**Six-axis industrial robot arm, 20 kg, with its own floor stand**

**Who needs it**
- A rental firm that lends robots by the month to small factories, for machine loading and packing.
- Units change site often. Beginners program them, and they get run into things.

**Must do**
- Carry 20 kg in any pose, with its centre 50 mm from the tool face.
- Reach 1,780 mm from the base axis to the wrist centre.
- Turn at least 300° at the base.
- Move at 130°/s or more at base, shoulder and elbow, and at 300°/s or more on the wrist axes.
- Repeat within ±0.1 mm at full load.
- Hold its pose when power is cut, in line with ISO 10218-1.
- Keep its zero through six months in store, unplugged.
- After a full-speed run into an end of travel, need only spares that a fitter can renew on site.

**Must fit**
- Tool face to ISO 9409-1-50-4-M6.
- The fleet's drive cabinet: 380 V three-phase, 5 kVA. Its two cables, for power and signals, end in 16B rectangular plugs.
- Two 6 mm air hoses from base to forearm.
- Stand fixed to a concrete floor within 900 × 900 mm, with 90 mm clear below for lift-truck forks.
- At most 350 kg, stand included.
- Indoors, 5 to 40 °C, in dust and oil mist. No grease may drip on the goods.

**Business**
- 300 a year.
- Build cost at most €12,000 without the cabinet.
- The maker is a mid-sized machine builder with turning, milling, gear cutting, grinding, sheet metal, welding and paint. Foundries, forges, moulders, extruders, heat treaters and drive makers supply it.

---

**What 20 kg asks of each axis**

At full stretch the payload's centre is about 1.78 m from the shoulder: 20 × 9.81 × 1.78 = 349 N m. With the arm's own weight I estimate 940 N m at the shoulder (A2) and 330 N m at the elbow (A3). With the wrist bent square, the load is 204 mm from the wrist centre: 40 N m, or about 42 N m with the wrist itself. A4 and A5 both see that. The base axis (A1) carries no gravity torque, but it takes the tilt of the whole arm.

**Where the elbow's motor goes**

A parallel linkage could keep the A3 motor and reducer down at the shoulder. That takes 16.3 kg off the elbow, or 16.3 × 9.81 × 0.79 = 126 N m off A2. It also adds pivots and an exposed rod for a beginner to hit. I put the drive in the elbow and let A2 carry it.

The lower arm stands on one side of the shoulder and the A2 motor on the other, so A2 and A3 need only their reducers' own bearings. A two-sided arm would need a second bearing in line at both ends. The price is twist, because the load hangs about 150 mm beside the arm. The arm is therefore a closed tube with 9 mm side walls. At its slimmest, 120 mm wide, the section modulus is about 95,000 mm³, so the full 1,900 N m peak gives 20 MPa. The open mouths at its ends are weaker and need a strain test.

The lengths are 200 mm forward to A2, 790 mm to A3, then 785 mm forward and 95 mm up to the wrist centre. That reaches 1,780 mm.

**Torque against speed**

All motors are bought servos rated at 3,000 rpm, each with a brake and an absolute encoder.

- A2: 3 kW gives 9.55 N m; × 150 × 0.75 = 1,074 N m against 940. A 2 kW motor with a tenth in hand would need 217:1, and at its 4,500 rpm top speed would give only 124°/s. The 3 kW motor runs A2 at 150°/s.
- A3: 1.5 kW through 120:1. The reducer limits it to 412 N m against 330, at 170°/s.
- A1: 2 kW through 134:1 gives 638 N m rated and 1,200 N m at peak, at 170°/s.
- A4: 400 W through 60:1 gives 53 N m against 42, at 340°/s.
- A5: the 80:1 reducer is rated at 44 N m against 42, at 330°/s.
- A6: 21 N m at 500°/s. It sees gravity only if the load sits off its axis.

A1 to A3 use cycloidal reducers and the wrist uses strain wave units, for low backlash.

**A wrist with 2 N m to spare**

Each 10 mm between wrist and tool costs A5 2 N m, so 10 mm would use up its margin. A 100 mm long A6 motor in line with the flange is out. Both wrist motors lie across the forearm box, and toothed belts run to the wrist under side covers. A mitre pair turns A6's drive through the corner. The wrist runs between two cheeks, with the A5 reducer in one and a ball bearing in the other.

The tool flange is 84 mm wide to cover the A6 reducer, and a tool made to fit over the standard's 63 mm outside wouldn't go on that. So it has a 63 mm step, 6 mm high, at its front. The reducer's six screws lie across the step's edge, and their heads are sunk 1 mm below its shoulder. The step's 6 mm cost A5 about 1 N m.

**Getting the leads through**

Twelve motor leads and two air hoses must pass A1. An outside loop could snag over 330° of travel. I use a hollow reducer with the motor beside it, driving through 22 and 80 teeth, and a steel tube with a 48 mm bore. About a metre of free harness takes 165° of twist. A conduit loops past the shoulder, climbs inside the lower arm and enters the elbow. The wrist's leads go on through the hollow A4. Slit grommets let leads be laid in with their plugs on.

The spur teeth are left as hobbed, each thinned by 0.05 of its module. On A1 that makes 0.2 mm of play at an 80 mm radius: 0.2 / 80 / 36.75 × 1,780 = 0.12 mm at the wrist when the load reverses.

**What breaks in a crash**

At full stretch and speed, A1 carries about 880 J. A steel block under the turret meets a soft 24 mm pin that stands free in a slot. Its plastic moment is 24³/6 × about 500 MPa = 1,150 N m, so it bends about 44° and is then replaced. A2 and A3 end on four identical polyurethane buffers. For A2, 440 J of motion and up to 940 × 0.029 / 0.142 = 192 J of weight over a 29 mm stroke are 22 kN on average. At 142 mm from A2 that puts about 3,100 N m on A1's bearing. Even a force that rises evenly ends at twice its average, so the peak is about 6,200 N m, over the bearing's 4,900. A2 therefore needs buffers with at least twice the stroke: 824 J over 58 mm would end at about 28 kN, or 4,000 N m. A3's lower buffer acts from −60° and is through its stroke at about −71.5°. The wrist centre is then 347 mm from A2. The wrist reaches 157 mm and the shoulder 169 mm, so 21 mm stay between them however the wrist is turned. At −80° the wrist centre would be only 232 mm away. A3 therefore works down to −57°.

**Iron below, aluminium above**

The base and turret are ductile iron. The lower arm, elbow, forearm and wrist housings are A356. A2 has 134 N m in hand, which 16 kg more at 0.85 m would use up, and iron housings would add more than that.

At 300 a year and €12,000, sand casting wins: die tools would be spread over too few parts, and milling from solid would waste most of each block. It asks for 1.5° of draft, cores that can be supported, and machining stock on the seats. The neck is a plain tube shape, so it is turned from 6061 bar. Flat covers, washers and gaskets are laser cut, which needs no tools. Cost also decides the repeats: one input pinion for A2 and A3, four equal pulleys, the same shaft, carrier and spacer in both bevel cartridges, two equal side covers and stock mitre gears.

**A stand that travels**

A concrete block of 620 × 724 × 200 mm would weigh 215 kg, and 400 kg with the arm. A welded frame of 60 mm square tube under a 16 mm plate weighs about 91 kg with its floor plates. Its rails are 124 mm above the floor. One M12 anchor goes through each foot, outside the top plate, so it can be drilled with the stand in place. An emergency stop pulls on it with an estimated 3 kN.

**Keeping grease in and dirt out**

Gear rooms have lip seals on hard, ground lands, and O-rings or sealant at the seats. Motor and belt rooms are dry, under NBR gaskets. The base stays drained rather than tight.

**Building and servicing it**

Turret, A1 reducer and base are joined first and bolted to the stand. Then come the A1 motor, the A2 drive, the lower arm, the elbow built on a bench, the neck, forearm, wrist and belts. The leads are drawn through with the elbow's cap and hatch open, and the forearm's side covers go on last. The connector plate draws out 150 mm with everything plugged in. The encoders' back-up cell is changed from outside.

**Check against the brief**

- 20 kg in any pose: not yet shown. A5 is tightest, with 44 N m against 42, and both that 42 and A2's 940 rest on estimated weights. They must be worked out again from weighed parts; if A5 then needs over 44 N m, it gets a larger reducer or a shorter wrist. The lower arm's mouths are to be tested.
- Reach: met, 1,780 mm.
- Base travel: met, 330° against 300°.
- Speeds: met by gearing. The slowest main axis does 150°/s against 130 and the slowest wrist axis 330°/s against 300.
- ±0.1 mm: to be tested. A1's backlash shows if the load reverses, and the reducers' own lost motion, which comes on top, must first be added up.
- Holding and ISO 10218-1: every motor has a brake; to be tested. A2's must hold 940 / 150 = 6.3 N m, to be checked with its maker. The stop chain is in the cabinet.
- Six months' storage: met by calculation with a fresh cell. 2,400 mAh / 0.3 mA = 8,000 h, or 11 months.
- Crash repair: missed on A4 and A5, which have no stops and rely on the controller's limits; missed by estimate on A2, whose buffers overload A1's bearing and need at least twice the stroke; to be tested on A1 and A3. A6 has no stop either, but no leads run through it. A4 and A5 must each get a fixed stop with a soft piece that a fitter can renew, sized for the energy at full speed; it may cost them a few degrees of travel. The front end of A2 has a second fault: on this stand the forearm and the elbow meet the floor before A2 meets its front buffer. Only the controller's limits prevent that. This buffer must act earlier, so that its stroke is used up before the forearm, with A3 fully raised, meets the floor; the angle has to be worked out, and so has a footing, as the turret has nothing to carry a buffer further forward. A2 loses some travel there. No buffer can allow for every tool, so the controller must still keep the tool off the shoulder.
- Tool face: met, four M6 on a 50 mm circle. Tools can centre in the recess or on the 63 mm step, whose edge is broken by six screw recesses.
- Plugs and hoses: met, two 16B sockets and two 6 mm hoses.
- Supply: 380 V met; 5 kVA not shown, as the motors' ratings add up to 7.5 kW. The heaviest cycle's draw must be worked out, capped by the controller and tested.
- Floor area: met, 764 × 816 mm within 900 × 900. Fork room: met, 124 mm against 90. Floor fixing: open until the anchors' permitted pull in the site's concrete is set against the 3 kN.
- Mass: met on estimate, 276 kg against 350. Link estimates run up to 309 kg, so the first unit must be weighed.
- Dust, oil mist, temperature and drips: to be tested.
- €12,000: not costed; drives and castings must be quoted and the whole added up before release. Sand castings, laser-cut sheet and repeated parts serve it.

No arm goes out on hire until the stops and A2's longer buffers are in, the front one acting earlier, and the stops and buffers are crash-tested. The model doesn't have these changes yet: it still shows A4 and A5 without stops, and A2's short buffers, the front one where it acts too late.

Two more points stay open. A full-peak emergency stop of A2 puts 2,750 N m on A1's bearing, above its 2,450 N m working rating but below the 4,900 N m allowed for a moment; normal ramps stay under 2,450. The reducer's maker must say how many such stops the bearing stands. And on this low stand even a fully raised forearm is on the floor by +135° on A2: from the shoulder's 735 mm, the wrist centre comes down to 735 − 559 + 92 − 203 = 65 mm, and the forearm reaches 70 mm below it. With A3 lower it gets there sooner, so the controller must keep the arm and its tool off the floor even once A2's front buffer has moved. Past about +65° on A2 it must also keep a folded wrist off the turret's drum and the stand, whose corners it meets first.

design.py (build123d, millimetres) builds the pieces and their assembly, and ends with product, the parts list, where each made piece names the folder of its shop programs. Its other words: bodies: what moves as one, the first standing still; joins: how the copies of a body hold; joints: a tree, each at 0 in the pose drawn; couples: gears, screws, belts and cables; cables: drawn only; order: each copy with the way it comes from, and how far; show: about six seconds of the product at work; stands: false if it is held, hung or bolted down; mounted: what a wall, door or bench holds; yearly: how many are made in a year; spec: the ratings, loads, sizes and flows of such a product; drives: what moves each axis; tools: tool points with their payload. Part 1 of 4:

FILE: design.py
"""Six-axis handling arm, 20 kg at 1,780 mm, on its steel plinth."""

import math
from dataclasses import dataclass
from functools import cache

from build123d import *


# ---------------------------------------------------------------- axes
PLINTH_H = 200
A2_X, A2_Z = 200, 535       # shoulder, from the middle of the foot
ARM_L = 790                 # A2 to A3
A4_Z = 95                   # A3 up to the forearm's axis
FORE_L = 785                # A3 forward to the wrist centre
TOOL_L = 154                # wrist centre to the tool face
WRIST_DOWN = 86

# ---------------------------------------------------------------- shop sizes
DRAFT, STOCK, LEAD = 1.5, 3, 0.5
PLAY = 0.04                 # of an h7 pilot in its H7 seat
# seats over 100 are past the boring head: in iron they are jig ground, in aluminium gauged and milled to size
GRIP, SLIP = 0.01, 0.02     # interference of a bearing's inner ring, play of its outer ring
GASKET_T, GASKET_SET = 1, 0.85      # NBR sheet, free and squeezed
PORT_SEAT = 14              # spot face under the head of a grease plug
COUPLER_SEAT = 18           # round a grease nipple, for the gun's coupler
AIR_THREAD, AIR_HOLE, AIR_SEAT = 14, 14.5, 27       # M14x1 body of a bulkhead union for 6 mm hose, and room for a socket on its nut
DOWEL_L, DOWEL_SET = 2, 1.25        # of a diamond pin, in diameters: its length, and how deep it is pressed in
NOTCH_D = 5                 # zero marks
PITCH = {3: 0.5, 4: 0.7, 5: 0.8, 6: 1, 8: 1.25, 10: 1.5, 12: 1.75, 16: 2}
TAP_DRILL = {3: 2.5, 4: 3.3, 5: 4.2, 6: 5, 8: 6.8, 10: 8.5, 12: 10.2, 16: 14}
CLEAR = {3: 3.4, 4: 4.5, 5: 5.5, 6: 6.6, 8: 9, 10: 11, 12: 13.5, 16: 18}
HEAD_D = {3: 5.5, 4: 7, 5: 8.5, 6: 10, 8: 13, 10: 16, 12: 18, 16: 24}
SINK_D = {4: 8, 5: 10, 6: 11, 8: 15, 10: 18, 12: 20}
O_RING_DEPTH, O_RING_W = 1.6, 2.7   # room for a 2 mm cord, squeezed by a fifth
POINT, JIG_POINT = 140, 118         # carbide drills and twist drills
ON_BASE = (Align.CENTER, Align.CENTER, Align.MIN)
UNDER_TOP = (Align.CENTER, Align.CENTER, Align.MAX)
CENTRE = ((0, 0),)


def pilot(d):
    """The diameter of a pilot that slides into a seat of d."""
    return d - PLAY


def ring(circle, count, first=0):
    """Places on a screw circle."""
    return tuple(polar(circle / 2, first + 360 * k / count) for k in range(count))


def polar(radius, angle):
    return radius * math.cos(math.radians(angle)), radius * math.sin(math.radians(angle))


def corners(width, height, x=0, y=0):
    return tuple((x + i * width / 2, y + j * height / 2) for i in (-1, 1) for j in (-1, 1))


def looking(way, x=0, y=0, z=0):
    """The plane through a point whose normal is "+X", "-Y" and so on."""
    normal = [(axis == way[1]) * (1 if way[0] == "+" else -1) for axis in "XYZ"]
    return Plane((x, y, z), (0, 1, 0) if way[1] == "X" else (1, 0, 0), normal)


# ---------------------------------------------------------------- machined features
@dataclass(frozen=True)
class Seat:
    """A round recess, or a spot face at depth 0. over: how far it clears above the plane."""
    on: Plane
    d: float
    depth: float = 0
    at: tuple = CENTRE
    over: float = STOCK + 1
    lead: float = 0
    fit: bool = False


@dataclass(frozen=True)
class Pocket:
    """A recess with round corners, or a milled flat at depth 0."""
    on: Plane
    w: float
    h: float
    r: float = 10
    depth: float = 0
    at: tuple = CENTRE
    over: float = STOCK + 1


@dataclass(frozen=True)
class Holes:
    """Drilled, tapped or reamed holes; depth is that of the full diameter or thread."""
    on: Plane
    at: tuple
    d: float
    depth: float
    kind: str = "drill"
    through: bool = False
    over: float = 0
    sink: float = 0     # diameter of a 90 degree countersink
    jig: bool = False   # made with a twist drill, which the reamer follows to the bottom

    @property
    def drill(self):
        return {"drill": self.d, "tap": TAP_DRILL.get(self.d), "ream": self.d - 0.2}[self.kind]

    @property
    def drilled(self):
        """Depth of the drill's full diameter."""
        return self.depth + (0 if self.through or self.jig else {"drill": 0, "tap": 3 * PITCH.get(self.d, 0), "ream": 2}[self.kind])

    @property
    def point(self):
        return self.drill / 2 / math.tan(math.radians((JIG_POINT if self.jig else POINT) / 2))


def notch(plane, at, length):
    """A half-round zero mark in an edge."""
    return Seat(plane, NOTCH_D, length, (at,), over=15)


def radial(radius, angle, z):
    """The plane that faces outward from the Z axis."""
    return Plane((*polar(radius, angle), z), (0, 0, 1), (*polar(1, angle), 0))


def spun(profile):
    """The solid of a half section (radius, height) about Z."""
    with BuildPart() as p:
        with BuildSketch(Plane.XZ):
            Polygon(*profile, align=None)
        revolve(axis=Axis.Z)
    return p.part


def cutter(f):
    """What a feature takes away, with its plane at z = 0."""
    if isinstance(f, Pocket):
        with BuildPart() as p:
            with BuildSketch(Plane.XY.offset(-f.depth)):
                RectangleRounded(f.w, f.h, f.r)
            extrude(amount=f.depth + f.over)
        return p.part
    r = f.d / 2
    if isinstance(f, Seat):
        mouth = [(r + f.lead, f.over), (r + f.lead, 0), (r, -f.lead)] if f.lead else [(r, f.over)]
        return spun([(0, f.over), *mouth, (r, -f.depth), (0, -f.depth)])
    if f.through:
        mouth = [(f.sink / 2, f.over + 0.5), (f.sink / 2, 0), (r, r - f.sink / 2)] if f.sink else [(r, f.over + 0.5)]
        return spun([(0, f.over + 0.5), *mouth, (r, -f.depth), (0, -f.depth)])
    core = [(f.drill / 2, -z) for z in sorted({f.depth, f.drilled})] if f.kind != "drill" else []
    return spun([(0, f.over + 0.5), (r, f.over + 0.5), (r, -f.depth), *core, (0, -f.drilled - f.point)])


def machine(*features):
    """Cuts the features from the part that is being built."""
    for f in features:
        with Locations(*places(f.on, f.at)):
            add(cutter(f), mode=Mode.SUBTRACT)


def places(plane, points=CENTRE, frame=Location()):
    return [frame * plane.location * Pos(*point) for point in points]


def drawn(outline, parting, up, down=0, edge=0):
    """A cast prism: the outline lies on the parting and tapers to both sides; edge rounds its ends."""
    with BuildPart() as p:
        for way, height in ((1, up), (-1, down)):
            if height:
                extrude(outline, height, dir=(0, 0, way), taper=DRAFT)
        if edge:
            ends = p.faces().filter_by(Plane.XY).sort_by(Axis.Z)
            fillet([e for end, height in ((ends[-1], up), (ends[0], down)) if height > edge for e in end.edges()], edge)
    return p.part.moved(parting.location)


def rounded(points, radius):
    """A polygon with round corners; a third number gives that corner its own radius."""
    clockwise = sum(a[0] * b[1] - a[1] * b[0] for a, b in zip(points, [*points[1:], points[0]])) < 0
    with BuildSketch() as s:
        Polygon(*[p[:2] for p in points[::-1 if clockwise else 1]], align=None)
        for x, y, *own in points:
            if (own or [radius])[0]:
                fillet(s.vertices().sort_by_distance((x, y, 0))[0], (own or [radius])[0])
    return s.face()


def boss(frame, outline, parting, height, corner=4, under=0):
    """A cast boss whose outline is given in the XZ plane of a frame."""
    points = [parting.to_local_coords((frame * Pos(u, 0, w)).position) for u, w in outline]
    return drawn(rounded([(v.X, v.Y) for v in points], corner), parting, height, under, edge=2)


def boss_side(frame, y):
    """The drafted side of such a boss, y away from its parting."""
    return Plane(frame * Rot(math.copysign(DRAFT, -y), 0, 0) * Pos(0, y))


def oblong(w, h, r, x=0, y=0):
    with BuildSketch() as s:
        with Locations((x, y)):
            RectangleRounded(w, h, r)
    return s.face()


def disc(d, x=0, y=0):
    with BuildSketch() as s:
        with Locations((x, y)):
            Circle(d / 2)
    return s.face()


def turned(profile):
    """The solid about Z of a half section with round corners (radius, height, corner radius)."""
    with BuildPart() as p:
        revolve(rounded(profile, 0).moved(Plane.XZ.location), Axis.Z)
    return p.part


# ---------------------------------------------------------------- bought drives
# flanges, screw circles and masses are those of catalogue units; lengths, pilots and ratios are chosen for this arm
@dataclass(frozen=True)
class Frame:
    """An AC servo frame: flange, spigot, screw circle, shaft and key (IEC 60072 / DIN 6885)."""
    side: int
    flange: int
    spigot: int
    spigot_h: int
    circle: int
    screw: int
    shaft: int
    shaft_l: int
    collar: int
    collar_l: int
    key: int
    key_l: int
    key_z: int
    hub_keyway: float
    end_screw: int

    @property
    def holes(self):
        return ring(self.circle, 4, 45)


LARGE = Frame(130, 12, 110, 6, 145, 8, 22, 55, 28, 8, 6, 32, 30, 13.8, 6)
SMALL = Frame(60, 7, 50, 3, 70, 4, 14, 26, 17, 7, 5, 14, 17, 9.3, 4)


@dataclass(frozen=True)
class Motor:
    frame: Frame
    watts: int          # at RATED_RPM
    top_rpm: int
    stator: int         # lengths of the three sections
    brake: int
    encoder: int
    plugs: tuple        # threads of its power and its encoder socket, unlike so that the plugs can't be swapped
    grams: int
    brake_d: int = 0    # a round brake section; 0 is as square as the stator
    encoder_d: int = 50


RATED_RPM = 3000
# the 130 frame gives up to 0.08 N m for each mm of rotor, which is 22 shorter than the stator
MOTORS = {
    "A1": Motor(LARGE, 2000, 4500, 104, 34, 28, (22, 17), 8800, encoder_d=84),
    "A2": Motor(LARGE, 3000, 4500, 142, 34, 28, (22, 17), 11200, 90, 70),
    "A3": Motor(LARGE, 1500, 4500, 88, 34, 28, (12, 8), 7000, 100, 84),
    "A4": Motor(SMALL, 400, 6000, 66, 30, 21, (12, 8), 1700),
    "A5": Motor(SMALL, 400, 6000, 66, 30, 21, (12, 8), 1700),
    "A6": Motor(SMALL, 200, 6000, 49, 30, 21, (12, 8), 1200),
}


@dataclass(frozen=True)
class Reducer:
    """A reducer with its own output bearing. z = 0 is the face that its flange bears on, and z runs toward the output."""
    kind: str
    ratio: float
    flange_d: float
    flange_t: float
    body_d: float
    body_z: float
    pilot_d: float
    pilot_l: float
    case_screw: int
    case_holes: tuple
    sunk: float         # depth of the counterbores in the flange
    out_d: float
    out_z: float
    out_screw: int
    out_holes: tuple
    dowel: int
    dowel_x: float
    grams: int
    jack_holes: tuple = ()


# the bearing of A1 is rated for 2,450 N m of tilt in work and 4,900 for a moment; the peak of A2 puts up to 2,750 on it,
# so the controller's ramps keep to 2,450, and only an emergency stop goes past that
R1 = Reducer("hollow cycloidal reducer, size 100C", 36.75, 250, 14, 210, 54, 210, 12, 10, ring(233, 8, 22.5), 0, 200, 60, 12, ring(170, 8, 22.5), 8, 85, 19500)
R2 = Reducer("cycloidal reducer, size 110E", 150, 244, 18, 208, 66, 190, 8, 10, ring(226, 12), 6, 182, 72, 12,
             tuple(polar(70, group + step) for group in (30, 150, 270) for step in (-20, 0, 20)), 8, 42, 17400, ring(226, 2, -15))
R3 = Reducer("cycloidal reducer, size 40E", 120, 192, 14, 156, 26, 156, 35, 8, ring(175, 16), 4, 134, 31, 12,
             tuple((x, z) for z in (-43, 43) for x in (-32, 0, 32)), 8, 52, 9300, ring(175, 2, 56.25))
R4 = Reducer("hollow strain wave reducer, size 32", 30, 154, 44, 154, 44, 124, 5, 4, ring(142, 12, 15), 6, 130, 52, 6, ring(116, 8), 6, 47, 3400)
R5 = Reducer("flat strain wave reducer with a pilot bearing for its input shaft, size 25", 80, 110, -7, 90, 8, 90, 0, 4, ring(100, 8, 22.5), 0, 54, 22, 6, ring(38, 8), 0, 0, 1100)
R6 = Reducer("strain wave reducer, size 17", 50, 88, 12, 82, 44, 78, 6, 5, ring(102, 4, 45), 0, 76, 48, 5, ring(66, 6, 30), 4, -33, 1000)
REDUCERS = {"A1": R1, "A2": R2, "A3": R3, "A4": R4, "A5": R5, "A6": R6}

# spur stages (module, pinion, wheel, face width)
A1_GEARS, A4_GEARS = (2, 22, 80, 18), (1.5, 30, 60, 14)
A1_OFFSET, A4_OFFSET = (m * (small + large) / 2 for m, small, large, _ in (A1_GEARS, A4_GEARS))
# spur flanks stay as hobbed and hardened, so each tooth is thinned by this share of its module
# the A1 pair then closes at 0.27 of radial error, of which the quench takes 0.15 at most, and loses 0.25 arcmin at the joint
BACKLASH = 0.05
BEVEL_BACKLASH = 0.1


# ================================================================ base
FOOT, FOOT_T, FOOT_PAD_Z = 362, 22, 26
ANCHORS, ANCHOR_WASHER = corners(296, 296), (30, 17, 3)
DRUM_R, DRUM_FOOT_R, DRUM_Z = 133, 158, 220
DECK_Z, DECK_UNDER_Z = 176, 160
BOX_X, BOX_W, BOX_Z, BASE_WALL = -252, 186, 168, 10
WINDOW, WINDOW_Z = (148, 112), 86
POST_Z, STOP_PIN_AT, STOP_PIN_D = 240, (-187, -12), 24
# the soft pin stands free in a slot above its seat; in a crash it bends along the slot, either way, until the arm stands
STOP_SEAT_Z, STOP_PIN_SET, STOP_SLOT, STOP_SLOT_Y = 200, 38, (26, 116), -2
A1_MARK = polar(DRUM_R + 1, -12)
A1_OUTLET_Y, A1_OUTLET_Z, OUTLET_RING = 88, 168, 8      # old grease leaves under the reducer, through the deck
RELIEF_L, RELIEF_W, RELIEF_DEPTH = 220, 40, 3           # under the foot's edges, between its corners
TUBE_D, TUBE_FLANGE_D = 56, 84
TUBE_HOLES = ring(71, 4, 45)
PLATE_HOLES = corners(162, 128) + ((0, -64), (0, 64))
EARTH_AT = polar(102, 225)                  # under the deck

BASE_UNDER, BASE_REAR = looking("-Z", z=DECK_UNDER_Z), looking("-X", x=BOX_X, z=WINDOW_Z)
BASE_BELOW = (
    Pocket(looking("-Z", x=-38), 460, FOOT + 20),
    Seat(BASE_UNDER, TUBE_FLANGE_D + 4),
    Seat(BASE_UNDER, TUBE_D - 1, DECK_Z - DECK_UNDER_Z + 5, lead=1),
    Seat(BASE_UNDER, 38, at=(EARTH_AT,)),
    Seat(BASE_UNDER, 24, at=R1.out_holes),
    Holes(BASE_UNDER, R1.out_holes, CLEAR[R1.out_screw], DECK_Z - DECK_UNDER_Z + 7, through=True),
    Holes(BASE_UNDER, TUBE_HOLES, 5, 9, "tap"),
    Holes(BASE_UNDER, (EARTH_AT,), 6, 11, "tap"),
    Holes(looking("-Z"), ANCHORS, CLEAR[16], FOOT_PAD_Z + STOCK + 1, through=True),
)
BASE_RELIEFS = (
    *(Pocket(looking("-Z", y=y), RELIEF_L, RELIEF_W, depth=RELIEF_DEPTH, over=1) for y in (-FOOT / 2, FOOT / 2)),
    Pocket(looking("-Z", x=FOOT / 2), RELIEF_W, RELIEF_L, depth=RELIEF_DEPTH, over=1),
    Pocket(looking("-Z", y=DRUM_FOOT_R), 12, 40, 5, RELIEF_DEPTH, over=1),      # drain of the room under the deck
)
BASE_ABOVE = (
    Seat(looking("+Z", z=DRUM_Z), 2 * DRUM_R + 12),
    Seat(looking("+Z", z=DRUM_Z), R1.flange_d + 4, R1.case_screw + 2, over=1),
    notch(looking("+Z", z=DRUM_Z), A1_MARK, 10),
    Seat(looking("+Z", z=DECK_Z + 3), R1.out_d + 24),
    Seat(looking("+Z", z=DECK_Z + 3), R1.out_d, 3, lead=LEAD, fit=True),
    Seat(looking("+Z", z=DECK_Z), TUBE_D, DECK_Z - DECK_UNDER_Z + 1, over=1, fit=True),
    Holes(looking("+Z", z=DECK_Z), ((R1.dowel_x, 0),), R1.dowel, 9, "ream"),
    Seat(looking("+Z", y=A1_OUTLET_Y, z=DECK_Z), OUTLET_RING + 4, O_RING_DEPTH, over=1),
    Holes(looking("+Z", y=A1_OUTLET_Y, z=DECK_Z), CENTRE, TAP_DRILL[6], DECK_Z - A1_OUTLET_Z + 2),
    Seat(looking("+Z", z=FOOT_PAD_Z), 60, at=ANCHORS),
    Pocket(looking("+Z", *STOP_PIN_AT, POST_Z), *STOP_SLOT, 10, POST_Z - STOP_SEAT_Z, ((0, STOP_SLOT_Y),)),
    Seat(looking("+Z", *STOP_PIN_AT, STOP_SEAT_Z), STOP_PIN_D, STOP_PIN_SET, over=1, fit=True),      # the slot leads the pin in
)
BASE_BEHIND = (
    Pocket(BASE_REAR, BOX_W + 24, BOX_Z + 30, over=8),
    Pocket(BASE_REAR, *WINDOW, depth=BASE_WALL + 7),
    Holes(BASE_REAR, PLATE_HOLES[:4], 5, 11, "tap"),
    Holes(BASE_REAR, PLATE_HOLES[4:], 5, BASE_WALL + 7, "tap", through=True),
)
AIR_PAD_Y, AIR_PAD_T, AIR_INLET_AT = 76, 11, ((0, -15), (0, 15))        # a flat pad inside the wall for the air inlets
BASE_SIDE = looking("+Y", -190, AIR_PAD_Y + AIR_PAD_T, 80)
BASE_AIR = (Seat(BASE_SIDE, AIR_SEAT, at=AIR_INLET_AT, over=8), Holes(BASE_SIDE, AIR_INLET_AT, AIR_HOLE, AIR_PAD_T + 1, through=True))
STOP_SET_SCREW = Holes(looking("-X", STOP_PIN_AT[0] - pilot(STOP_PIN_D) / 2 - 8, STOP_PIN_AT[1], STOP_SEAT_Z - 12), CENTRE, 6, 10, "tap", through=True, over=2)
A1_OUTLET = looking("+Y", 0, 137, A1_OUTLET_Z)
BASE_OUTLET = (Seat(A1_OUTLET, PORT_SEAT, over=5), Holes(A1_OUTLET, CENTRE, 6, 8, "tap"), Holes(A1_OUTLET, CENTRE, TAP_DRILL[6], A1_OUTLET.origin.Y - A1_OUTLET_Y + 3))
BASE_DRAIN = Holes(looking("+Y", 40, DRUM_R + 1, DECK_Z + 8), CENTRE, 8, 32, through=True)      # leads outward from the reducer's well
BASE_VENT = Holes(radial(DRUM_R + 2, -63, DRUM_Z - 8), CENTRE, 6, 10, through=True)


@cache
def base_body():
    floor = looking("+Z", z=-STOCK)
    box_l = -100 - BOX_X + STOCK + 3
    with BuildPart() as p:
        add(drawn(oblong(FOOT, FOOT, 28), floor, FOOT_T + STOCK, edge=4))
        add(turned([(0, 0), (DRUM_FOOT_R + 3, 0), (DRUM_R, DRUM_Z + STOCK), (0, DRUM_Z + STOCK)]))
        fillet(p.edges(Select.NEW), 12)
        add(drawn(oblong(box_l, BOX_W + 4, 10, -100 - box_l / 2), floor, BOX_Z + STOCK, edge=8))
        fillet(p.edges(Select.NEW), 8)
        for x, y in ANCHORS:
            add(drawn(oblong(50, 50, 16, x, y), looking("+Z", z=FOOT_T - 2), FOOT_PAD_Z - FOOT_T + 5))
        add(drawn(oblong(50, 60, 8, -203, -52), looking("+Z", z=BOX_Z - 9), 50, edge=4))          # step of the stop post
        fillet(p.edges(Select.NEW), 3)
        add(drawn(oblong(42, 110, 8, STOP_PIN_AT[0], -30), looking("+Z", z=BOX_Z - 9), POST_Z - BOX_Z + 11, edge=3))
        deck = DECK_Z + 3 + STOCK                                                                   # the well of the reducer
        add(turned([(0, deck), (DRUM_R - 12, deck, 5), (DRUM_R - 10, DRUM_Z + 9), (0, DRUM_Z + 9)]), mode=Mode.SUBTRACT)
    return p.part


@cache
def base_room():
    """The hollow under the deck and in the connector box."""
    under = DECK_UNDER_Z - STOCK
    with BuildPart() as p:
        add(turned([(0, -9), (DRUM_FOOT_R - 7, -9), (DRUM_R - 3, under, 8), (0, under)]))
        add(drawn(oblong(140, BOX_W - 2 * BASE_WALL - 6, 14, BOX_X + BASE_WALL + 69), looking("+Z", z=-9), BOX_Z - BASE_WALL + 5, edge=8))
        extrude(oblong(40, 130, 10, 0, -30).moved(BASE_SIDE.location), -AIR_PAD_T, mode=Mode.SUBTRACT)
    return p.part


def make_base():
    with BuildPart() as p:
        add(base_body())
        add(base_room(), mode=Mode.SUBTRACT)
        machine(*BASE_BELOW, *BASE_RELIEFS, *BASE_ABOVE, *BASE_BEHIND, *BASE_AIR, *BASE_OUTLET, BASE_DRAIN, BASE_VENT, STOP_SET_SCREW)
    return p.part


# ================================================================ turret
SKIRT_Z, RIM_R, RIM_Z, TURRET_R, TURRET_Z = DRUM_Z + 2, 150, 275, 142, 360
R1_Z = DECK_Z + R1.out_z
CHEEK_D, CHEEK_Y, R2_Y, M2_Y = 266, -28, -10, 22
M1_Z = TURRET_Z                             # seat of the A1 motor
TURRET_ROOF_Z = M1_Z - 22
HUB_SEAL, TUBE_SEAL, INPUT_SEAL = (50, 68, 8), (TUBE_D, 72, 8), (35, 52, 7)     # DIN 3760 lip seals
DOG_Z, DOG_Y, DOG_W, DOG_SET = 270, 24, 32, 6       # the dog is let into a slot, which takes the blow
DOG_HOLES = ((152, DOG_Y), (176, DOG_Y))
BUFFER_Y = -49
# the front buffer of A2, and the rear one behind the arm's foot
BUFFER_BOSSES = (Pos(197, 0, 374) * Rot(0, 62, 0), Pos(58, 0, 468) * Rot(0, 1, 0))
A2_PIN, ZERO_PIN_D = (-13, 146), 8          # from the axis; a pin through both holes finds the zero
GROMMET_D, GROMMET_T, GROMMET_Z = TUBE_D + 8, 12, 349       # grips the harness and closes the cable tube; it lifts out upward
BUFFER_SIZE = (38, 32, 48)                  # across, along the axis, thick; alike on A2 and A3
BUFFER_SEAT = 24                            # half the width of a boss that carries one
BUFFER_HOLES = ((0, -8), (0, 8))
A1_GREASE, A2_GREASE = (-80, 26), ((0, -80), (0, 80))
TURRET_CLAMP_AT = (-6, -58)

TURRET_UNDER, TURRET_TOP = looking("-Z", z=R1_Z), looking("+Z", y=A1_OFFSET, z=M1_Z)
CHEEK_NEAR, CHEEK_FAR = looking("-Y", A2_X, R2_Y, A2_Z), looking("+Y", A2_X, M2_Y, A2_Z)
BUFFER_SEATS = [boss_side(frame, BUFFER_Y) for frame in BUFFER_BOSSES]
DOG_FACE, A1_INLET = looking("-Z", z=DOG_Z - DOG_SET), looking("+Z", *A1_GREASE, TURRET_Z + 4)
TURRET_BELOW = (
    Seat(looking("-Z", z=SKIRT_Z), 2 * DRUM_R + 8, over=8),
    Seat(looking("-Z", z=SKIRT_Z), R1.flange_d + 4, R1_Z - SKIRT_Z),
    Seat(TURRET_UNDER, R1.pilot_d, 20, over=1, lead=LEAD, fit=True),
    Holes(TURRET_UNDER, R1.case_holes, R1.case_screw, 19, "tap"),
    Seat(looking("-Z", z=TURRET_ROOF_Z), TUBE_SEAL[1] + 10),
    Seat(looking("-Z", z=TURRET_ROOF_Z), TUBE_SEAL[1], TUBE_SEAL[2], lead=LEAD, fit=True),
    Seat(looking("-Z", z=TURRET_ROOF_Z + TUBE_SEAL[2]), TUBE_D + 2, GROMMET_Z + GROMMET_T - TURRET_ROOF_Z - TUBE_SEAL[2], over=1, lead=LEAD),
    Seat(looking("-Z", z=GROMMET_Z + GROMMET_T), TUBE_D + 2, 9, over=1),
    Pocket(DOG_FACE.offset(4), 70, 90, 10, 4, ((170, -20),), over=1),
    Pocket(DOG_FACE, 70, DOG_W + 0.4, 5, DOG_SET, ((170, -DOG_Y),), over=5),
    Pocket(DOG_FACE, 28, 44, 5, DOG_SET, ((149, 0),), over=5),
    Holes(looking("-Z", z=DOG_Z), tuple((x, -y) for x, y in DOG_HOLES), 12, 16, "tap"),
    notch(looking("-Z", z=SKIRT_Z), (A1_MARK[0], -A1_MARK[1]), 10),
)
GROMMET_SEAT = Seat(looking("+Z", z=GROMMET_Z), GROMMET_D, over=20)
TURRET_ABOVE = (
    Pocket(TURRET_TOP, LARGE.side + 4, LARGE.side + 4, over=8),
    Seat(TURRET_TOP, LARGE.spigot, LARGE.spigot_h + 1, lead=LEAD, fit=True),
    Seat(TURRET_TOP.offset(-LARGE.spigot_h - 1), HUB_SEAL[1], HUB_SEAL[2] + 2, over=1, lead=LEAD, fit=True),
    Seat(TURRET_TOP.offset(-LARGE.spigot_h - 11), HUB_SEAL[0] + 4, 14, over=1),
    Holes(TURRET_TOP, LARGE.holes, 8, 15, "tap"),
    Seat(looking("+Z", *TURRET_CLAMP_AT, TURRET_Z), 36, over=8),
    Holes(looking("+Z", z=TURRET_Z), (TURRET_CLAMP_AT,), 6, 12, "tap"),
    Seat(A1_INLET, PORT_SEAT),
)
TURRET_NEAR = (
    Seat(CHEEK_NEAR, R2.flange_d + 2),
    Seat(CHEEK_NEAR, R2.pilot_d, R2.pilot_l + 1, over=STOCK, lead=LEAD, fit=True),
    Seat(CHEEK_NEAR.offset(-R2.pilot_l - 1), INPUT_SEAL[0] + 5, 27, over=1, fit=True),      # bored with the reducer's seat; the motor's seat is centred on it
    Holes(CHEEK_NEAR, R2.case_holes, 10, 17, "tap"),
    Holes(looking("-Y", y=-24), ((-73, 436), (-21, 440)), 8, 14, "tap", over=1),
    Holes(looking("-Y", y=-24), ((-109, 384), (-88, 384)), 6, 12, "tap", over=1),
    Holes(looking("-Y", A2_X, -25, A2_Z), (A2_PIN,), ZERO_PIN_D, 27, "ream", through=True),
)
TURRET_FAR = (
    Seat(CHEEK_FAR, 190),
    Seat(CHEEK_FAR, LARGE.spigot, LARGE.spigot_h + 1, lead=LEAD, fit=True),
    Seat(CHEEK_FAR.offset(-LARGE.spigot_h - 1), INPUT_SEAL[1], INPUT_SEAL[2] + 1, over=1, lead=LEAD, fit=True),
    Holes(CHEEK_FAR, LARGE.holes, 8, 15, "tap"),
    Holes(CHEEK_FAR, A2_GREASE, 6, M2_Y + 1, "tap", through=True),
)
TURRET_DRILLED = (*(Holes(seat, BUFFER_HOLES, 6, 12, "tap") for seat in BUFFER_SEATS), Holes(A1_INLET, CENTRE, 6, 29, "tap", through=True),
                  Holes(radial(TURRET_R, -2, 303), CENTRE, 5, 5, "tap"))
# z, x from and to, reach toward the arm and toward the motor
BUTTRESS = ((305, -20, 132, 100, 30), (338, 14, 158, 104, 32), (370, 44, 180, 88, 34), (402, 68, 200, 54, 28), (438, 92, 214, 9, 6))


def buttress(wall=0):
    """The neck that flows from the drum up into the cheek."""
    rows = BUTTRESS[:-1] if wall else BUTTRESS
    with BuildPart() as p:
        for z, x0, x1, near, far in rows:
            with BuildSketch(Plane.XY.offset(z - wall * (z - rows[0][0]) / 80)):
                with BuildLine():
                    EllipticalCenterArc(((x0 + x1) / 2, 0), (x1 - x0) / 2 - 1.3 * wall, far - wall, start_angle=0, arc_size=180)
                    EllipticalCenterArc(((x0 + x1) / 2, 0), (x1 - x0) / 2 - 1.3 * wall, near - 1.2 * wall, start_angle=180, arc_size=180)
                make_face()
        loft()
    return p.part


@cache
def turret_body():
    parting = looking("-Y")
    with BuildPart() as p:
        add(turned([(0, 210), (DRUM_R, 210), (DRUM_R, RIM_Z - 14, 4), (RIM_R, RIM_Z - 9, 4), (RIM_R, RIM_Z + 8, 5), (TURRET_R, RIM_Z + 13, 6),
                    (TURRET_R, TURRET_Z + 1, 14), (0, TURRET_Z + 16)]))
        with Locations((0, A1_OFFSET)):                                                             # bulge under the A1 motor
            add(turned([(0, 270), (30, 270), (85, 335, 12), (85, TURRET_Z + 8), (0, TURRET_Z + 8)]))
        add(drawn(oblong(420, TURRET_Z - SKIRT_Z + 12, 6, 0, (TURRET_Z + SKIRT_Z + 1) / 2), parting, 200, 200), mode=Mode.INTERSECT)
        add(buttress())
        fillet(p.edges(Select.NEW), 14)
        web = [(-124, 320, 0), (-121, 428, 30), (-58, 480, 30), (110, 615, 0), (212, 430, 0), (178, 362, 60), (128, 320, 0)]
        add(drawn(rounded(web, 0), parting, 24, 8, edge=5))
        add(drawn(rounded([(168, 655, 0), (176, 702, 7), (196, 702, 7), (206, 655, 0)], 0), parting, 25, 1, edge=3))     # zero mark of A2
        with Locations(looking("+Y", A2_X, 0, A2_Z)):
            add(turned([(0, CHEEK_Y), (CHEEK_D / 2 - 1, CHEEK_Y, 4), (CHEEK_D / 2, 0), (CHEEK_D / 2 - 0.5, 12, 6), (122, 18, 10), (95, 19, 3), (90, M2_Y + STOCK), (0, M2_Y + STOCK)]))
            well = R2_Y - STOCK                                                                     # well of the reducer
            add(turned([(0, -0.5), (88, -0.5, 3), (90, well), (124, well, 1), (125, -70), (0, -70)]), mode=Mode.SUBTRACT)
        add(drawn(oblong(28, 22, 4, 96, RIM_Z + 2), parting, 146, edge=3))                          # rim lug
        under = DOG_Z - DOG_SET - 4
        add(drawn(rounded([(120, under, 0), (188, under, 6), (188, 296, 9), (120, 298, 0)], 0), parting, 4, 53, edge=4))          # dog lug
        for frame, deep in zip(BUFFER_BOSSES, (62, 45)):
            add(boss(frame, ((-BUFFER_SEAT, 0), (BUFFER_SEAT, 0), (BUFFER_SEAT, -deep), (-BUFFER_SEAT, -45)), parting, BUFFER_SIZE[1] / 2 - BUFFER_Y + 3))
        arch = rounded([(-66, TURRET_Z + 7, 6), (-66, 424, 22), (10, 424, 30), (44, TURRET_Z + 7, 6)], 0)
        add(drawn(arch, parting.offset(40), 0, 40), mode=Mode.SUBTRACT)
        add(drawn(arch, parting.offset(-40), 40.5), mode=Mode.SUBTRACT)
    return p.part


@cache
def turret_room():
    """The gear room of A1 and the hollow in the buttress."""
    roof = TURRET_ROOF_Z - 2
    with BuildPart() as p:
        bore = R1.pilot_d / 2 - STOCK - 1           # the room reaches its full width only above the rim, so that no wall is under 11
        add(turned([(0, 200), (bore, 200), (bore, R1_Z + 16), (bore + 5.5, R1_Z + 16), (bore + 6, R1_Z + 29, 3), (120, RIM_Z - 2, 8), (TURRET_R - 12, RIM_Z + 21, 8),
                    (TURRET_R - 11, roof, 10), (0, roof)]))
        with Locations((0, A1_OFFSET)):             # room for the A1 pinion, which widens to core out the bulge under the motor
            add(turned([(0, RIM_Z - 6.5), (28, RIM_Z - 6.5, 4), (28, RIM_Z + 11, 10), (69, roof - 1, 6), (0, roof - 1)]))
        add(buttress(14))
    return p.part


def make_turret():
    with BuildPart() as p:
        add(turret_body())
        add(turret_room(), mode=Mode.SUBTRACT)
        machine(*TURRET_BELOW, GROMMET_SEAT, *TURRET_ABOVE, *TURRET_NEAR, *TURRET_FAR, *TURRET_DRILLED)
    return p.part


# ================================================================ lower arm (origin on A2)
ARM_PARTING_Y, ARM_OUT_Y, ARM_WALL = -116, -204, 9
FOOT_D, FOOT_IN_Y, FOOT_OUT_Y = 210, -78, -120
HEAD_DISC_D, HEAD_IN_Y, HEAD_OUT_Y = 164, -100, -130
R3_Y = -72
# z, half width at the parting, at the crease and of the outer flat, y of the inner face and of the floor inside
ARM_ROWS = ((-50, 90, 87, 66, -92, -121), (10, 101, 97, 69, -88, -121), (80, 97, 93, 67, -88, -121), (160, 82, 78, 57, -97, -120), (250, 69, 66, 47, -104, -118),
            (350, 62, 59, 42, -107, -117), (460, 60, 57, 40, -107, -117), (570, 63, 60, 42, -107, -119), (670, 69, 66, 46, -106, -128),
            (750, 77, 74, 50, -105, -131), (815, 74, 71, 48, -105, -131))
ARM_CREASE_Y = -168
ARM_BEAD = {570: 1, 670: 6, 750: 3}         # by row: the outer wall thickens inward toward the head's mouth
FOOT_SCOOP = ((-188, 102), (-168, 52), (-138, 0), (-118, -44))      # y, z of the mouths' edges; their lips are blunt
HEAD_SCOOP = ((-188, 650), (-175, 694), (-152, 752), (-128, 810))
FOOT_MOUTH_R, HEAD_MOUTH_R = 25, 45         # the edges sweep into the lips, where the arm's twist leaves the closed tube
ARM_PADS_Z, ARM_PAD_Y = (181, 516), -208
ARM_CLAMPS = ((22, 78), (22, 706))          # conduit holders: x, z
ARM_CLAMP_Y = (-119, -128)
LUG_Y, ARM_LUG_T, LUG_BOSS, LUG_THREAD_X, A3_PIN_X = -106, 16, 5, 120, 145      # the zero mark of A3, which takes no blow
STRIKER_Y = BUFFER_Y + BUFFER_SIZE[1] / 2 + 1       # the striker of A2 covers the whole face of a buffer
# the elbow's pad meets a buffer on the arm's inner wall, its rear face one on a post on the rear wall
# the first acts so early that its stroke is used up before the wrist, however it is turned, meets the shoulder
# an overrun at full speed brings 150 J, which is 5 kN over a buffer's stroke and about 13 kN at its end
A3_STOPS, A3_STOP_R, A3_BUFFER_Y = (-60, 123), 145, (-88, -48)
PAD_STRIKE, REAR_STRIKE = 16, 3             # how far those two faces lie from A3
ARM_POSTS = (Pos(0, ARM_PARTING_Y, ARM_L) * Rot(0, -A3_STOPS[0], 0) * Pos(A3_STOP_R, 0, -PAD_STRIKE - BUFFER_SIZE[2]),
             Pos(0, ARM_PARTING_Y, ARM_L) * Rot(0, 90 - A3_STOPS[1], 0) * Pos(-A3_STOP_R, 0, REAR_STRIKE - BUFFER_SIZE[2]))
ARM_BUFFERS = [Holes(boss_side(frame, y - ARM_PARTING_Y), BUFFER_HOLES, 6, 12, "tap") for frame, y in zip(ARM_POSTS, A3_BUFFER_Y)]

FOOT_IN, HEAD_IN = looking("+Y", y=FOOT_IN_Y), looking("+Y", y=HEAD_IN_Y, z=ARM_L)
FOOT_OUT, HEAD_OUT = looking("-Y", y=FOOT_OUT_Y), looking("-Y", y=HEAD_OUT_Y, z=ARM_L)
FOOT_SINK, HEAD_SINK, ARM_WASHER = 14, 8, (20, 13, 2)      # washers spread the screws' load in the aluminium
ARM_FLOOR = 1           # the tube's floor stands so far above both discs; the counterbores' chamfers take in both levels
FOOT_RECESS, HEAD_RECESS = FOOT_IN_Y - R2_Y + R2.out_z, HEAD_IN_Y - R3_Y + R3.out_z
ARM_EASE = 0.08         # on these two milled seats, which centre no gear, so that every reducer goes in
ARM_INSIDE = (
    Seat(FOOT_IN, FOOT_D + 6),
    Seat(FOOT_IN, R2.out_d + ARM_EASE, FOOT_RECESS, lead=LEAD, fit=True),
    Seat(HEAD_IN, HEAD_DISC_D + 6),
    Seat(HEAD_IN, R3.out_d + ARM_EASE, HEAD_RECESS, lead=LEAD, fit=True),
    Holes(FOOT_IN.offset(-FOOT_RECESS), ((R2.dowel_x, 0),), R2.dowel, 41, "ream", through=True),
    Holes(HEAD_IN.offset(-HEAD_RECESS), ((R3.dowel_x, 0),), R3.dowel, 30, "ream", through=True),
    Holes(looking("+Y", y=STRIKER_Y), ((A2_PIN[0], -A2_PIN[1]),), ZERO_PIN_D, 14, "ream", jig=True),
    Holes(looking("+Y", y=LUG_Y, z=ARM_L), ((A3_PIN_X, 0),), ZERO_PIN_D, ARM_LUG_T + 1, "ream", through=True),
)
ARM_PAD_HOLES = tuple((x, z) for z in ARM_PADS_Z for x in (-18, 18))
ARM_PADS = (Holes(looking("-Y", y=ARM_PAD_Y), ARM_PAD_HOLES, 6, 16, "tap", through=True),
            Holes(looking("+Y", y=-97), tuple((x, -z) for x, z in ARM_PAD_HOLES), 5, 26, through=True))      # for the mill's fixture
HOLDER_SEATS = [looking("-Y", x, y, z) for (x, z), y in zip(ARM_CLAMPS, ARM_CLAMP_Y)]
ARM_OUTSIDE = (
    Seat(FOOT_OUT.offset(ARM_FLOOR), ARM_WASHER[0] + 1, FOOT_SINK + ARM_FLOOR, R2.out_holes, over=5, lead=ARM_FLOOR + 0.3),
    Seat(HEAD_OUT.offset(ARM_FLOOR), ARM_WASHER[0] + 1, HEAD_SINK + ARM_FLOOR, R3.out_holes, over=5, lead=ARM_FLOOR + 0.3),
    *(Seat(seat, 36, over=5) for seat in HOLDER_SEATS),
)
ARM_HOLES = (
    Holes(FOOT_OUT.offset(-FOOT_SINK), R2.out_holes, CLEAR[12], 25, through=True),
    Holes(HEAD_OUT.offset(-HEAD_SINK), R3.out_holes, CLEAR[12], 20, through=True),
    *(Holes(seat, CENTRE, 6, 12, "tap") for seat in HOLDER_SEATS),
    Holes(looking("-Y", y=LUG_Y - ARM_LUG_T - LUG_BOSS, z=ARM_L), ((LUG_THREAD_X, 0),), 12, ARM_LUG_T + LUG_BOSS + 1, "tap", through=True),
)


def arm_tube(inside=False):
    """The eight-sided tube, or the room in it, which is open at both mouths."""
    wall = ARM_WALL * inside
    with BuildPart() as p:
        for z, wide, crease, flat, inner, floor in ARM_ROWS:
            if inside:
                bead = ARM_BEAD.get(z, 0)
                half = [(wide - wall - 1, floor, 6), (crease - wall, ARM_CREASE_Y + 2, 12), (flat - 5 - bead / 2, ARM_OUT_Y + wall + bead, 10)]
            else:
                half = [(wide - 3, inner, 5), (wide, ARM_PARTING_Y, 0), (crease, ARM_CREASE_Y, 20), (flat, ARM_OUT_Y, 14)]
            with BuildSketch(Plane.XY.offset(z)):
                add(rounded(half + [(-x, y, r) for x, y, r in reversed(half)], 0))
        loft()
    return p.part


@cache
def arm_room():
    return arm_tube(inside=True)


def arm_post():
    """A footing on the arm's rear wall; the low seat on its inner wall, which passes over the elbow's side; the tall one, braced the way that it is struck"""
    parting, w = looking("+Y", y=ARM_PARTING_Y), BUFFER_SEAT
    low, tall = (y + BUFFER_SIZE[1] / 2 - ARM_PARTING_Y for y in A3_BUFFER_Y)
    return (boss(ARM_POSTS[1], ((-w - 3, 3), (w + 24, 3), (w + 24, -10), (10 - w, -112), (-w - 3, -112)), parting, 24, 6, under=16),
            boss(ARM_POSTS[0], ((-w, 0), (w, 0), (w, -36), (-w, -36)), parting, low + 1),
            boss(ARM_POSTS[1], ((-w, 0), (w, 0), (w, -36), (14 - w, -92), (-w, -92)), parting, tall + 3, 6))


@cache
def arm_body():
    """The arm's outside, with the room still filled between its mouths."""
    parting = looking("-Y", y=ARM_PARTING_Y)
    with BuildPart() as p:
        add(arm_tube())
        for scoop, radius, end in ((FOOT_SCOOP, FOOT_MOUTH_R, -90), (HEAD_SCOOP, HEAD_MOUTH_R, ARM_L + 60)):
            with BuildSketch(Plane.YZ) as mouth:
                with BuildLine():
                    Spline(*scoop)
                    Polyline(scoop[-1], (-80, scoop[-1][1] + math.copysign(3, scoop[0][1] - end)), (-80, end),
                             (-230, end), (-230, scoop[0][1] + math.copysign(3, scoop[0][1] - end)), scoop[0])
                make_face()
                fillet(mouth.vertices().sort_by_distance(scoop[0])[0], radius)
            extrude(amount=120, both=True, mode=Mode.SUBTRACT)
        add(drawn(disc(FOOT_D), parting, ARM_PARTING_Y - FOOT_OUT_Y, FOOT_IN_Y - ARM_PARTING_Y + STOCK, edge=3))
        add(drawn(disc(HEAD_DISC_D, 0, ARM_L), parting, ARM_PARTING_Y - HEAD_OUT_Y, HEAD_IN_Y - ARM_PARTING_Y + STOCK, edge=3))
        for z in ARM_PADS_Z:
            add(drawn(oblong(76, 26, 12, 0, z), looking("-Y", y=ARM_OUT_Y + 3), ARM_OUT_Y - ARM_PAD_Y + 3, edge=2))
        lug = ((60, 24, 0), (100, 13, 30), (A3_PIN_X + 10, 13, 5))                                # zero mark of A3, flared at its root
        outline = [(x, ARM_L + side * z, r) for side in (1, -1) for x, z, r in lug[::side]]
        add(drawn(rounded(outline, 0), parting, ARM_PARTING_Y - LUG_Y + ARM_LUG_T, LUG_Y - ARM_PARTING_Y))
        add(drawn(disc(24, LUG_THREAD_X, ARM_L), parting, ARM_PARTING_Y - LUG_Y + ARM_LUG_T + LUG_BOSS))
        for block in arm_post():
            add(block)
        add(drawn(oblong(52, 40, 5, 2, -142), looking("+Y", y=-104), STRIKER_Y + 104, edge=2))    # striker, meets a buffer 4 degrees past each end of A2
        fillet(p.edges(Select.NEW), 8)
    return p.part


def make_lower_arm():
    with BuildPart() as p:
        add(arm_body())
        add(arm_room(), mode=Mode.SUBTRACT)
        machine(*ARM_PADS, *ARM_INSIDE, *ARM_OUTSIDE, *ARM_HOLES, *ARM_BUFFERS)
    return p.part


# ================================================================ elbow housing (origin on A3)
ELBOW_NEAR_Y, ELBOW_FAR_Y, ELBOW_WALL = -68, 57, 7      # far side and wall
ELBOW_REAR_X, ELBOW_FRONT_X, ELBOW_TOP_Z = 10, 214, 230
BARREL_D, BARREL_Y, BARREL_BORE = 208, 62, 180
M3_Y = -6                                   # seat of the A3 motor
R4_X, NOSE_D = 248, 160
BULKHEAD_X, BULKHEAD_T = 170, 12
M4_Z = A4_Z + A4_OFFSET
SLEEVE_SEAL = (34, 47, 7)
PORT_AT, PORT_Y, PORT_THREAD = (66, 171), -74, 50
HATCH_Y, HATCH_Z, HATCH_SIZE = -3, 158, (88, 96)        # rear hatch
HATCH_HOLES = corners(102, 80) + ((0, -55),)
CAP_HOLES = ring(193, 6)
# the grease of A3 goes in and out at the back of the barrel, by two drilled ways into the reducer's well
A3_GREASE_X, A3_GREASE_Y, A3_GREASE = (-70, -30), -20, ((0, -66), (0, 66))
TOP_PADS, TIE_PAD, ZERO_PAD_Y = ((89, 28), (168, 46)), (137, 133), LUG_Y + 3        # x and length of the pads on top; the pad for tool cables; the pad for A3
EAR_X, EAR_T = -118, 22                     # for the mill's fixture

ELBOW_R3, ELBOW_M3 = looking("-Y", y=R3_Y), looking("+Y", y=M3_Y)
ELBOW_PORT, ELBOW_MOUTH = looking("-Y", PORT_AT[0], PORT_Y, PORT_AT[1]), looking("+Y", y=BARREL_Y)
ELBOW_R4, ELBOW_M4 = looking("+X", R4_X, 0, A4_Z), looking("-X", BULKHEAD_X, 0, M4_Z)
ELBOW_HATCH, ELBOW_SLEEVE = looking("-X", ELBOW_REAR_X, HATCH_Y, HATCH_Z), looking("+X", BULKHEAD_X + BULKHEAD_T, 0, A4_Z)
A3_PORTS, A4_INLET = looking("-X", A3_GREASE_X[0], A3_GREASE_Y), looking("+X", ELBOW_FRONT_X, 32, 190)
A4_OUTLET = looking("+Y", 196, ELBOW_FAR_Y - 1.5, 28)
ELBOW_NEAR = (
    Seat(ELBOW_R3, R3.flange_d + 20, over=32),
    Seat(ELBOW_R3, R3.pilot_d, R3.pilot_l + 3, lead=LEAD, fit=True),
    Seat(ELBOW_R3.offset(-R3.pilot_l - 3), INPUT_SEAL[0] + 5, 32, over=1, fit=True),        # bored with the reducer's seat; the motor's seat is centred on it
    Holes(ELBOW_R3, R3.case_holes, 8, 19, "tap"),
    Seat(ELBOW_PORT, 70),
    Seat(ELBOW_PORT, PORT_THREAD + 0.5, 16, lead=LEAD),
    Holes(looking("-Y", y=-79), tuple((197, A4_Z + z) for z in (-28, 0, 28)), 6, 9, "tap"),
    Holes(looking("-Y", A3_GREASE_X[1], R3_Y + R3.pilot_l + 3), A3_GREASE, TAP_DRILL[6], A3_GREASE_Y - R3_Y - R3.pilot_l - 1),
)
ELBOW_FAR = (
    Seat(ELBOW_MOUTH, BARREL_D + 6),
    Seat(ELBOW_M3, BARREL_BORE - 4, over=7),
    Seat(ELBOW_M3, LARGE.spigot, LARGE.spigot_h + 1, lead=LEAD, fit=True),
    Seat(ELBOW_M3.offset(-LARGE.spigot_h - 1), INPUT_SEAL[1], INPUT_SEAL[2] + 1, over=1, lead=LEAD, fit=True),
    Holes(ELBOW_M3, LARGE.holes, 8, 19, "tap"),
    Holes(ELBOW_MOUTH, CAP_HOLES, 5, 15, "tap"),
    Seat(A4_OUTLET, PORT_SEAT),
    Holes(A4_OUTLET, CENTRE, 6, 12, "tap", through=True),
)
ELBOW_FRONT = (
    Seat(ELBOW_R4, NOSE_D + 6, over=7),
    Seat(ELBOW_R4, R4.pilot_d, R4.pilot_l + 3, lead=LEAD, fit=True),
    Holes(ELBOW_R4, R4.case_holes, 4, 14, "tap"),
    Seat(ELBOW_SLEEVE, SLEEVE_SEAL[1] + 10),
    Seat(ELBOW_SLEEVE, SLEEVE_SEAL[1], SLEEVE_SEAL[2], over=2, lead=LEAD, fit=True),
    Seat(ELBOW_SLEEVE.offset(-SLEEVE_SEAL[2]), SLEEVE_SEAL[0] + 4, 9, over=1),
    notch(ELBOW_R4, (-NOSE_D / 2, 0), 6),
    Seat(A4_INLET, PORT_SEAT),
    Holes(A4_INLET, CENTRE, 6, 8, "tap", through=True),
)
ELBOW_BEHIND = (
    Pocket(ELBOW_HATCH, 144, 130, at=((0, -11),), over=16),
    Holes(ELBOW_HATCH, HATCH_HOLES, 5, 11, "tap"),
    Pocket(ELBOW_M4, SMALL.side + 1, SMALL.side + 1, 5),
    Seat(ELBOW_M4, SMALL.spigot, BULKHEAD_T + 4, lead=LEAD, fit=True),
    Holes(ELBOW_M4, SMALL.holes, 4, 8.5, "tap"),
    Seat(A3_PORTS, COUPLER_SEAT, at=A3_GREASE, over=20),
    Holes(A3_PORTS, A3_GREASE, TAP_DRILL[6], A3_GREASE_X[1] - A3_GREASE_X[0] + 3),
    Holes(A3_PORTS, A3_GREASE, 6, 8, "tap"),
)
ELBOW_ZERO = Holes(looking("-Y", y=ZERO_PAD_Y), ((A3_PIN_X, 0),), ZERO_PIN_D, 10, "ream", jig=True)
TIE_HOLES = ((-15, 0), (15, 0))
# holes for the mill's fixture, through the pad for tool cables, the far wall and the bulkhead;
# they are tapped last, and a screw plug set in thread sealant closes each at its inner end
TIE_PLUG_L = 6
ELBOW_TIES = (
    Holes(looking("-Y", TIE_PAD[0], -71, TIE_PAD[1]), TIE_HOLES, 6, 17, "tap", through=True),
    Holes(looking("+Y", TIE_PAD[0], ELBOW_FAR_Y, TIE_PAD[1]), TIE_HOLES, 6, ELBOW_WALL, "tap", through=True),
    Holes(ELBOW_SLEEVE.offset(3), ((-30, 25), (30, 25)), 6, BULKHEAD_T + 7, "tap", through=True),
)
EAR_TIES = Holes(looking("-Y", EAR_X, -EAR_T), ((0, -14), (0, 14)), 8, EAR_T + 1, through=True)

@cache
def elbow_body():
    parting, rear = looking("-Y"), ELBOW_REAR_X - STOCK - 2
    side = [(rear, 40, 0), (rear, 223, 12), (76, 223, 8), (94, ELBOW_TOP_Z + 2, 12), (200, ELBOW_TOP_Z + 2, 24), (ELBOW_FRONT_X + 2, 200, 30),
            (ELBOW_FRONT_X + 2, 2, 12), (56, -84, 0)]
    with BuildPart() as p:
        add(drawn(rounded(side, 0), parting, -ELBOW_NEAR_Y, ELBOW_FAR_Y, edge=9))
        add(drawn(disc(BARREL_D), parting, -R3_Y + STOCK, BARREL_Y + STOCK))
        fillet(p.edges(Select.NEW), 4)
        with Locations(looking("+X", 0, 0, A4_Z)):                                                  # nose round A4
            add(turned([(0, 150), (48, 150), (NOSE_D / 2, 208, 30), (NOSE_D / 2, R4_X + STOCK), (NOSE_D / 2 - 20, R4_X + STOCK + 2), (0, R4_X + STOCK + 2)]))
        fillet(p.edges(Select.NEW), 8)
        with Locations(ELBOW_R3):                                                                   # well of the reducer
            add(turned([(0, -R3.pilot_l), (R3.pilot_d / 2 - 4, -R3.pilot_l, 4), (R3.pilot_d / 2 - 2.5, 9), (0, 9)]), mode=Mode.SUBTRACT)
        side_face = looking("-Y", y=ELBOW_NEAR_Y + 6)
        add(drawn(disc(86, *PORT_AT), side_face, 9, edge=2))                                        # conduit port
        add(drawn(disc(66, *PORT_AT), side_face, ELBOW_NEAR_Y - PORT_Y + 8))
        add(drawn(oblong(50, 20, 9, *TIE_PAD), side_face, 9, edge=1.5))                             # pads for tool cables
        add(drawn(oblong(20, 82, 9, 197, A4_Z), looking("-Y", y=-55), 24, edge=2))
        add(drawn(oblong(42, 34, 4, A3_STOP_R, 17 - PAD_STRIKE), side_face, ELBOW_NEAR_Y + 6 - ZERO_PAD_Y, edge=2))     # pad for the zero pin of A3, and striker for the arm's buffer
        fillet(p.edges(Select.NEW), 3)
        for x, length in TOP_PADS:
            add(drawn(oblong(length, 32, 4, x, ELBOW_TOP_Z - 5), parting, -ELBOW_NEAR_Y - 2, ELBOW_FAR_Y - 2, edge=2))
        add(drawn(oblong(44, 56, 10, EAR_X + 10), parting, EAR_T, edge=3))
    return p.part


@cache
def elbow_rooms():
    """The dry room with the A3 barrel and the hatch, and the gear room of A4."""
    parting, top, near, far = looking("-Y"), ELBOW_TOP_Z - ELBOW_WALL + 1, -ELBOW_NEAR_Y - ELBOW_WALL, ELBOW_FAR_Y - ELBOW_WALL
    rear, wall_x = ELBOW_REAR_X + 16, BULKHEAD_X - STOCK
    with BuildPart() as dry:
        add(drawn(rounded([(rear, 20), (rear, 215), (82, 215), (104, top), (wall_x, top), (wall_x, -14), (56, -62)], 10), parting, near, far, edge=5))
        with Locations(looking("-Y", y=M3_Y + STOCK + 6)):
            Cylinder(BARREL_D / 2 - 3, 80, align=ON_BASE, mode=Mode.SUBTRACT)
        with Locations(looking("+Y", y=M3_Y + STOCK)):
            add(turned([(0, 0), (BARREL_BORE / 2 - 1, 0, 4), (BARREL_BORE / 2, BARREL_Y + 12), (0, BARREL_Y + 12)]))
        add(drawn(oblong(50, 20, 9), looking("+Y", TIE_PAD[0], -near - 2, TIE_PAD[1]), 9), mode=Mode.SUBTRACT)     # room for the pad's threads and plugs
        add(drawn(oblong(90, 84, 10, 0, 4), looking("+Y", A3_STOP_R - 10, -near - 2), 9, edge=3), mode=Mode.SUBTRACT)     # the wall is doubled behind the striker
        extrude(oblong(*HATCH_SIZE, 10).moved(ELBOW_HATCH.offset(8).location), -32)
    with BuildPart() as gears:
        x0, x1 = BULKHEAD_X + BULKHEAD_T + 1.5, ELBOW_FRONT_X - ELBOW_WALL + 2
        add(drawn(rounded([(x0, -4), (x0, top), (196, top - 1), (x1, 198), (x1, 8)], 7), parting, near - 3, far, edge=5))
        with Locations(looking("+X", x0 + 10, 0, A4_Z)):
            Cylinder(57, R4_X + 8 - x0 - 10, align=ON_BASE)
    return dry.part, gears.part


def make_elbow_housing():
    with BuildPart() as p:
        add(elbow_body())
        add(list(elbow_rooms()), mode=Mode.SUBTRACT)
        machine(*ELBOW_NEAR, *ELBOW_FAR, *ELBOW_FRONT, *ELBOW_BEHIND, ELBOW_ZERO, *ELBOW_TIES, EAR_TIES)
    return p.part


# cap over the A3 motor (origin on its rim)
CAP_L, CAP_D, CAP_WALL, CAP_FLANGE, CAP_BOSS = 96, 180, 5, 9, 29
CAP_RIM = (Seat(looking("-Z"), BARREL_D + 6),
           Holes(looking("-Z"), CAP_HOLES, CLEAR[5], CAP_BOSS + 3, through=True))
CAP_BACK = (Seat(looking("+Z", z=CAP_BOSS), 14, at=CAP_HOLES),)


def cap_body():
    r, flange = CAP_D / 2, BARREL_D / 2 - 1
    with BuildPart() as p:
        add(turned([(0, 0), (r + 0.3, 0), (r - 2, CAP_L, 14), (0, CAP_L)]))
        with PolarLocations(r + 1, len(CAP_HOLES)):
            add(drawn(oblong(23, 13, 6), Plane.XY, CAP_BOSS + 2))
        fillet([e for e in p.edges(Select.NEW) if e.center().Z > 1], 2)
        add(turned([(0, -STOCK), (flange, -STOCK), (flange - 0.5, CAP_FLANGE + 2, 2), (r - 0.5, CAP_FLANGE + 2, 3), (r - 1, CAP_BOSS), (0, CAP_BOSS)]))
    return p.part


def cap_room():
    r, top = CAP_D / 2 - CAP_WALL, CAP_L - CAP_WALL
    return turned([(0, -2 * STOCK), (r, -2 * STOCK), (r - 2, top, 9), (0, top)])


def make_motor_cap():
    with BuildPart() as p:
        add(cap_body())
        add(cap_room(), mode=Mode.SUBTRACT)
        machine(*CAP_RIM, *CAP_BACK)
    return p.part


# ================================================================ forearm (origin at the wrist centre)
FORE_REAR_X, FORE_R, FORE_Y, FORE_WALL = -364, 70, 62, 8
FORK_X, FORK_Y, LEDGE_Y = -135, 46, 54
NECK_D, NECK_SET, FORE_BORE, FORE_REAR_T = 84, 3, 46, 14
NECK_HOLES, NECK_DOWEL = ring(62, 6), (6, 31)       # screws; the dowel's size and radius
M5_X, M6_X = -290, -190                     # belts 700-5M and 500-5M
BAY_X, BAY_Z = (-334, -152), 38             # side windows
MOTOR_PLATE_HOLES = corners(52, 94)
COVER_X, COVER_H, COVER_RIM, COVER_BEVEL, COVER_WALL = -346, 28, 6, 24, 4
COVER_HOLES = tuple((x, z) for x in (-268, -93) for z in (-63.5, 63.5)) + ((63.5, 0),)
FORE_PADS_X, AIR_PORTS = (-290, -209), ((-252, -24), (-228, -24))
ACCESS_D = 72                               # a driver's way to the neck screws
CHEEK_BEARING = (70, 90, 10)                # 6814
FORK_BORE = CHEEK_BEARING[1] + SLIP         # bored through both cheeks in one pass; the bearing floats in it
RECESS_X, RECESS_H = -338, 114              # of the belts

FORE_REAR = looking("-X", FORE_REAR_X)


def fore_side(way, motor_x):
    """The cover face, the belt recess, the cheek bore and their holes on one side."""
    face, ledge = (looking(way, y=y if way == "+Y" else -y) for y in (FORE_Y, LEDGE_Y))
    return (Pocket(face, 470, 2 * FORE_R + 16, at=((-146, 0),)),
            Pocket(face, RECESS_H / 2 - RECESS_X, RECESS_H, RECESS_H / 2 - 0.1, FORE_Y - LEDGE_Y, ((RECESS_H / 4 + RECESS_X / 2, 0),)),
            Pocket(face, 120, RECESS_H, 10, FORE_Y - LEDGE_Y, ((RECESS_X + 60, 0),)),
            Seat(ledge, FORK_BORE, LEDGE_Y - FORK_Y + 1, over=1, lead=LEAD, fit=True),
            Holes(face, COVER_HOLES, 4, 10, "tap"),
            Holes(ledge, tuple((motor_x + x, z) for x, z in MOTOR_PLATE_HOLES), 5, 11, "tap", through=True))


FORE_NEAR = (*fore_side("-Y", M5_X), Holes(looking("-Y", y=-LEDGE_Y), R5.case_holes, 4, LEDGE_Y - FORK_Y + 1, "tap", through=True))
FORE_FAR = fore_side("+Y", M6_X)       # the far side and its cover
FORE_BEHIND = (
    Pocket(FORE_REAR, 2 * FORE_Y + 24, 2 * FORE_R + 24, over=7),
    Seat(FORE_REAR, NECK_D, NECK_SET, lead=LEAD, fit=True),
    Seat(FORE_REAR.offset(-NECK_SET), FORE_BORE, FORE_REAR_T + 1, over=1),
    Holes(FORE_REAR.offset(-NECK_SET), NECK_HOLES, CLEAR[6], FORE_REAR_T + 1, through=True),
    Holes(FORE_REAR.offset(-NECK_SET), ((0, -NECK_DOWEL[1]),), NECK_DOWEL[0], (DOWEL_L - DOWEL_SET) * NECK_DOWEL[0], "ream"),      # blind, so that the pin is shut in
)
FORE_BACK_FACE = Seat(looking("+X", FORE_REAR_X + FORE_REAR_T), 74, over=4)
FORE_AIR = (Seat(looking("+Z", z=FORE_R - 1), AIR_SEAT, at=AIR_PORTS, over=4),
            Holes(looking("+Z", z=FORE_R - 1), AIR_PORTS, AIR_HOLE, FORE_WALL + 2, through=True))
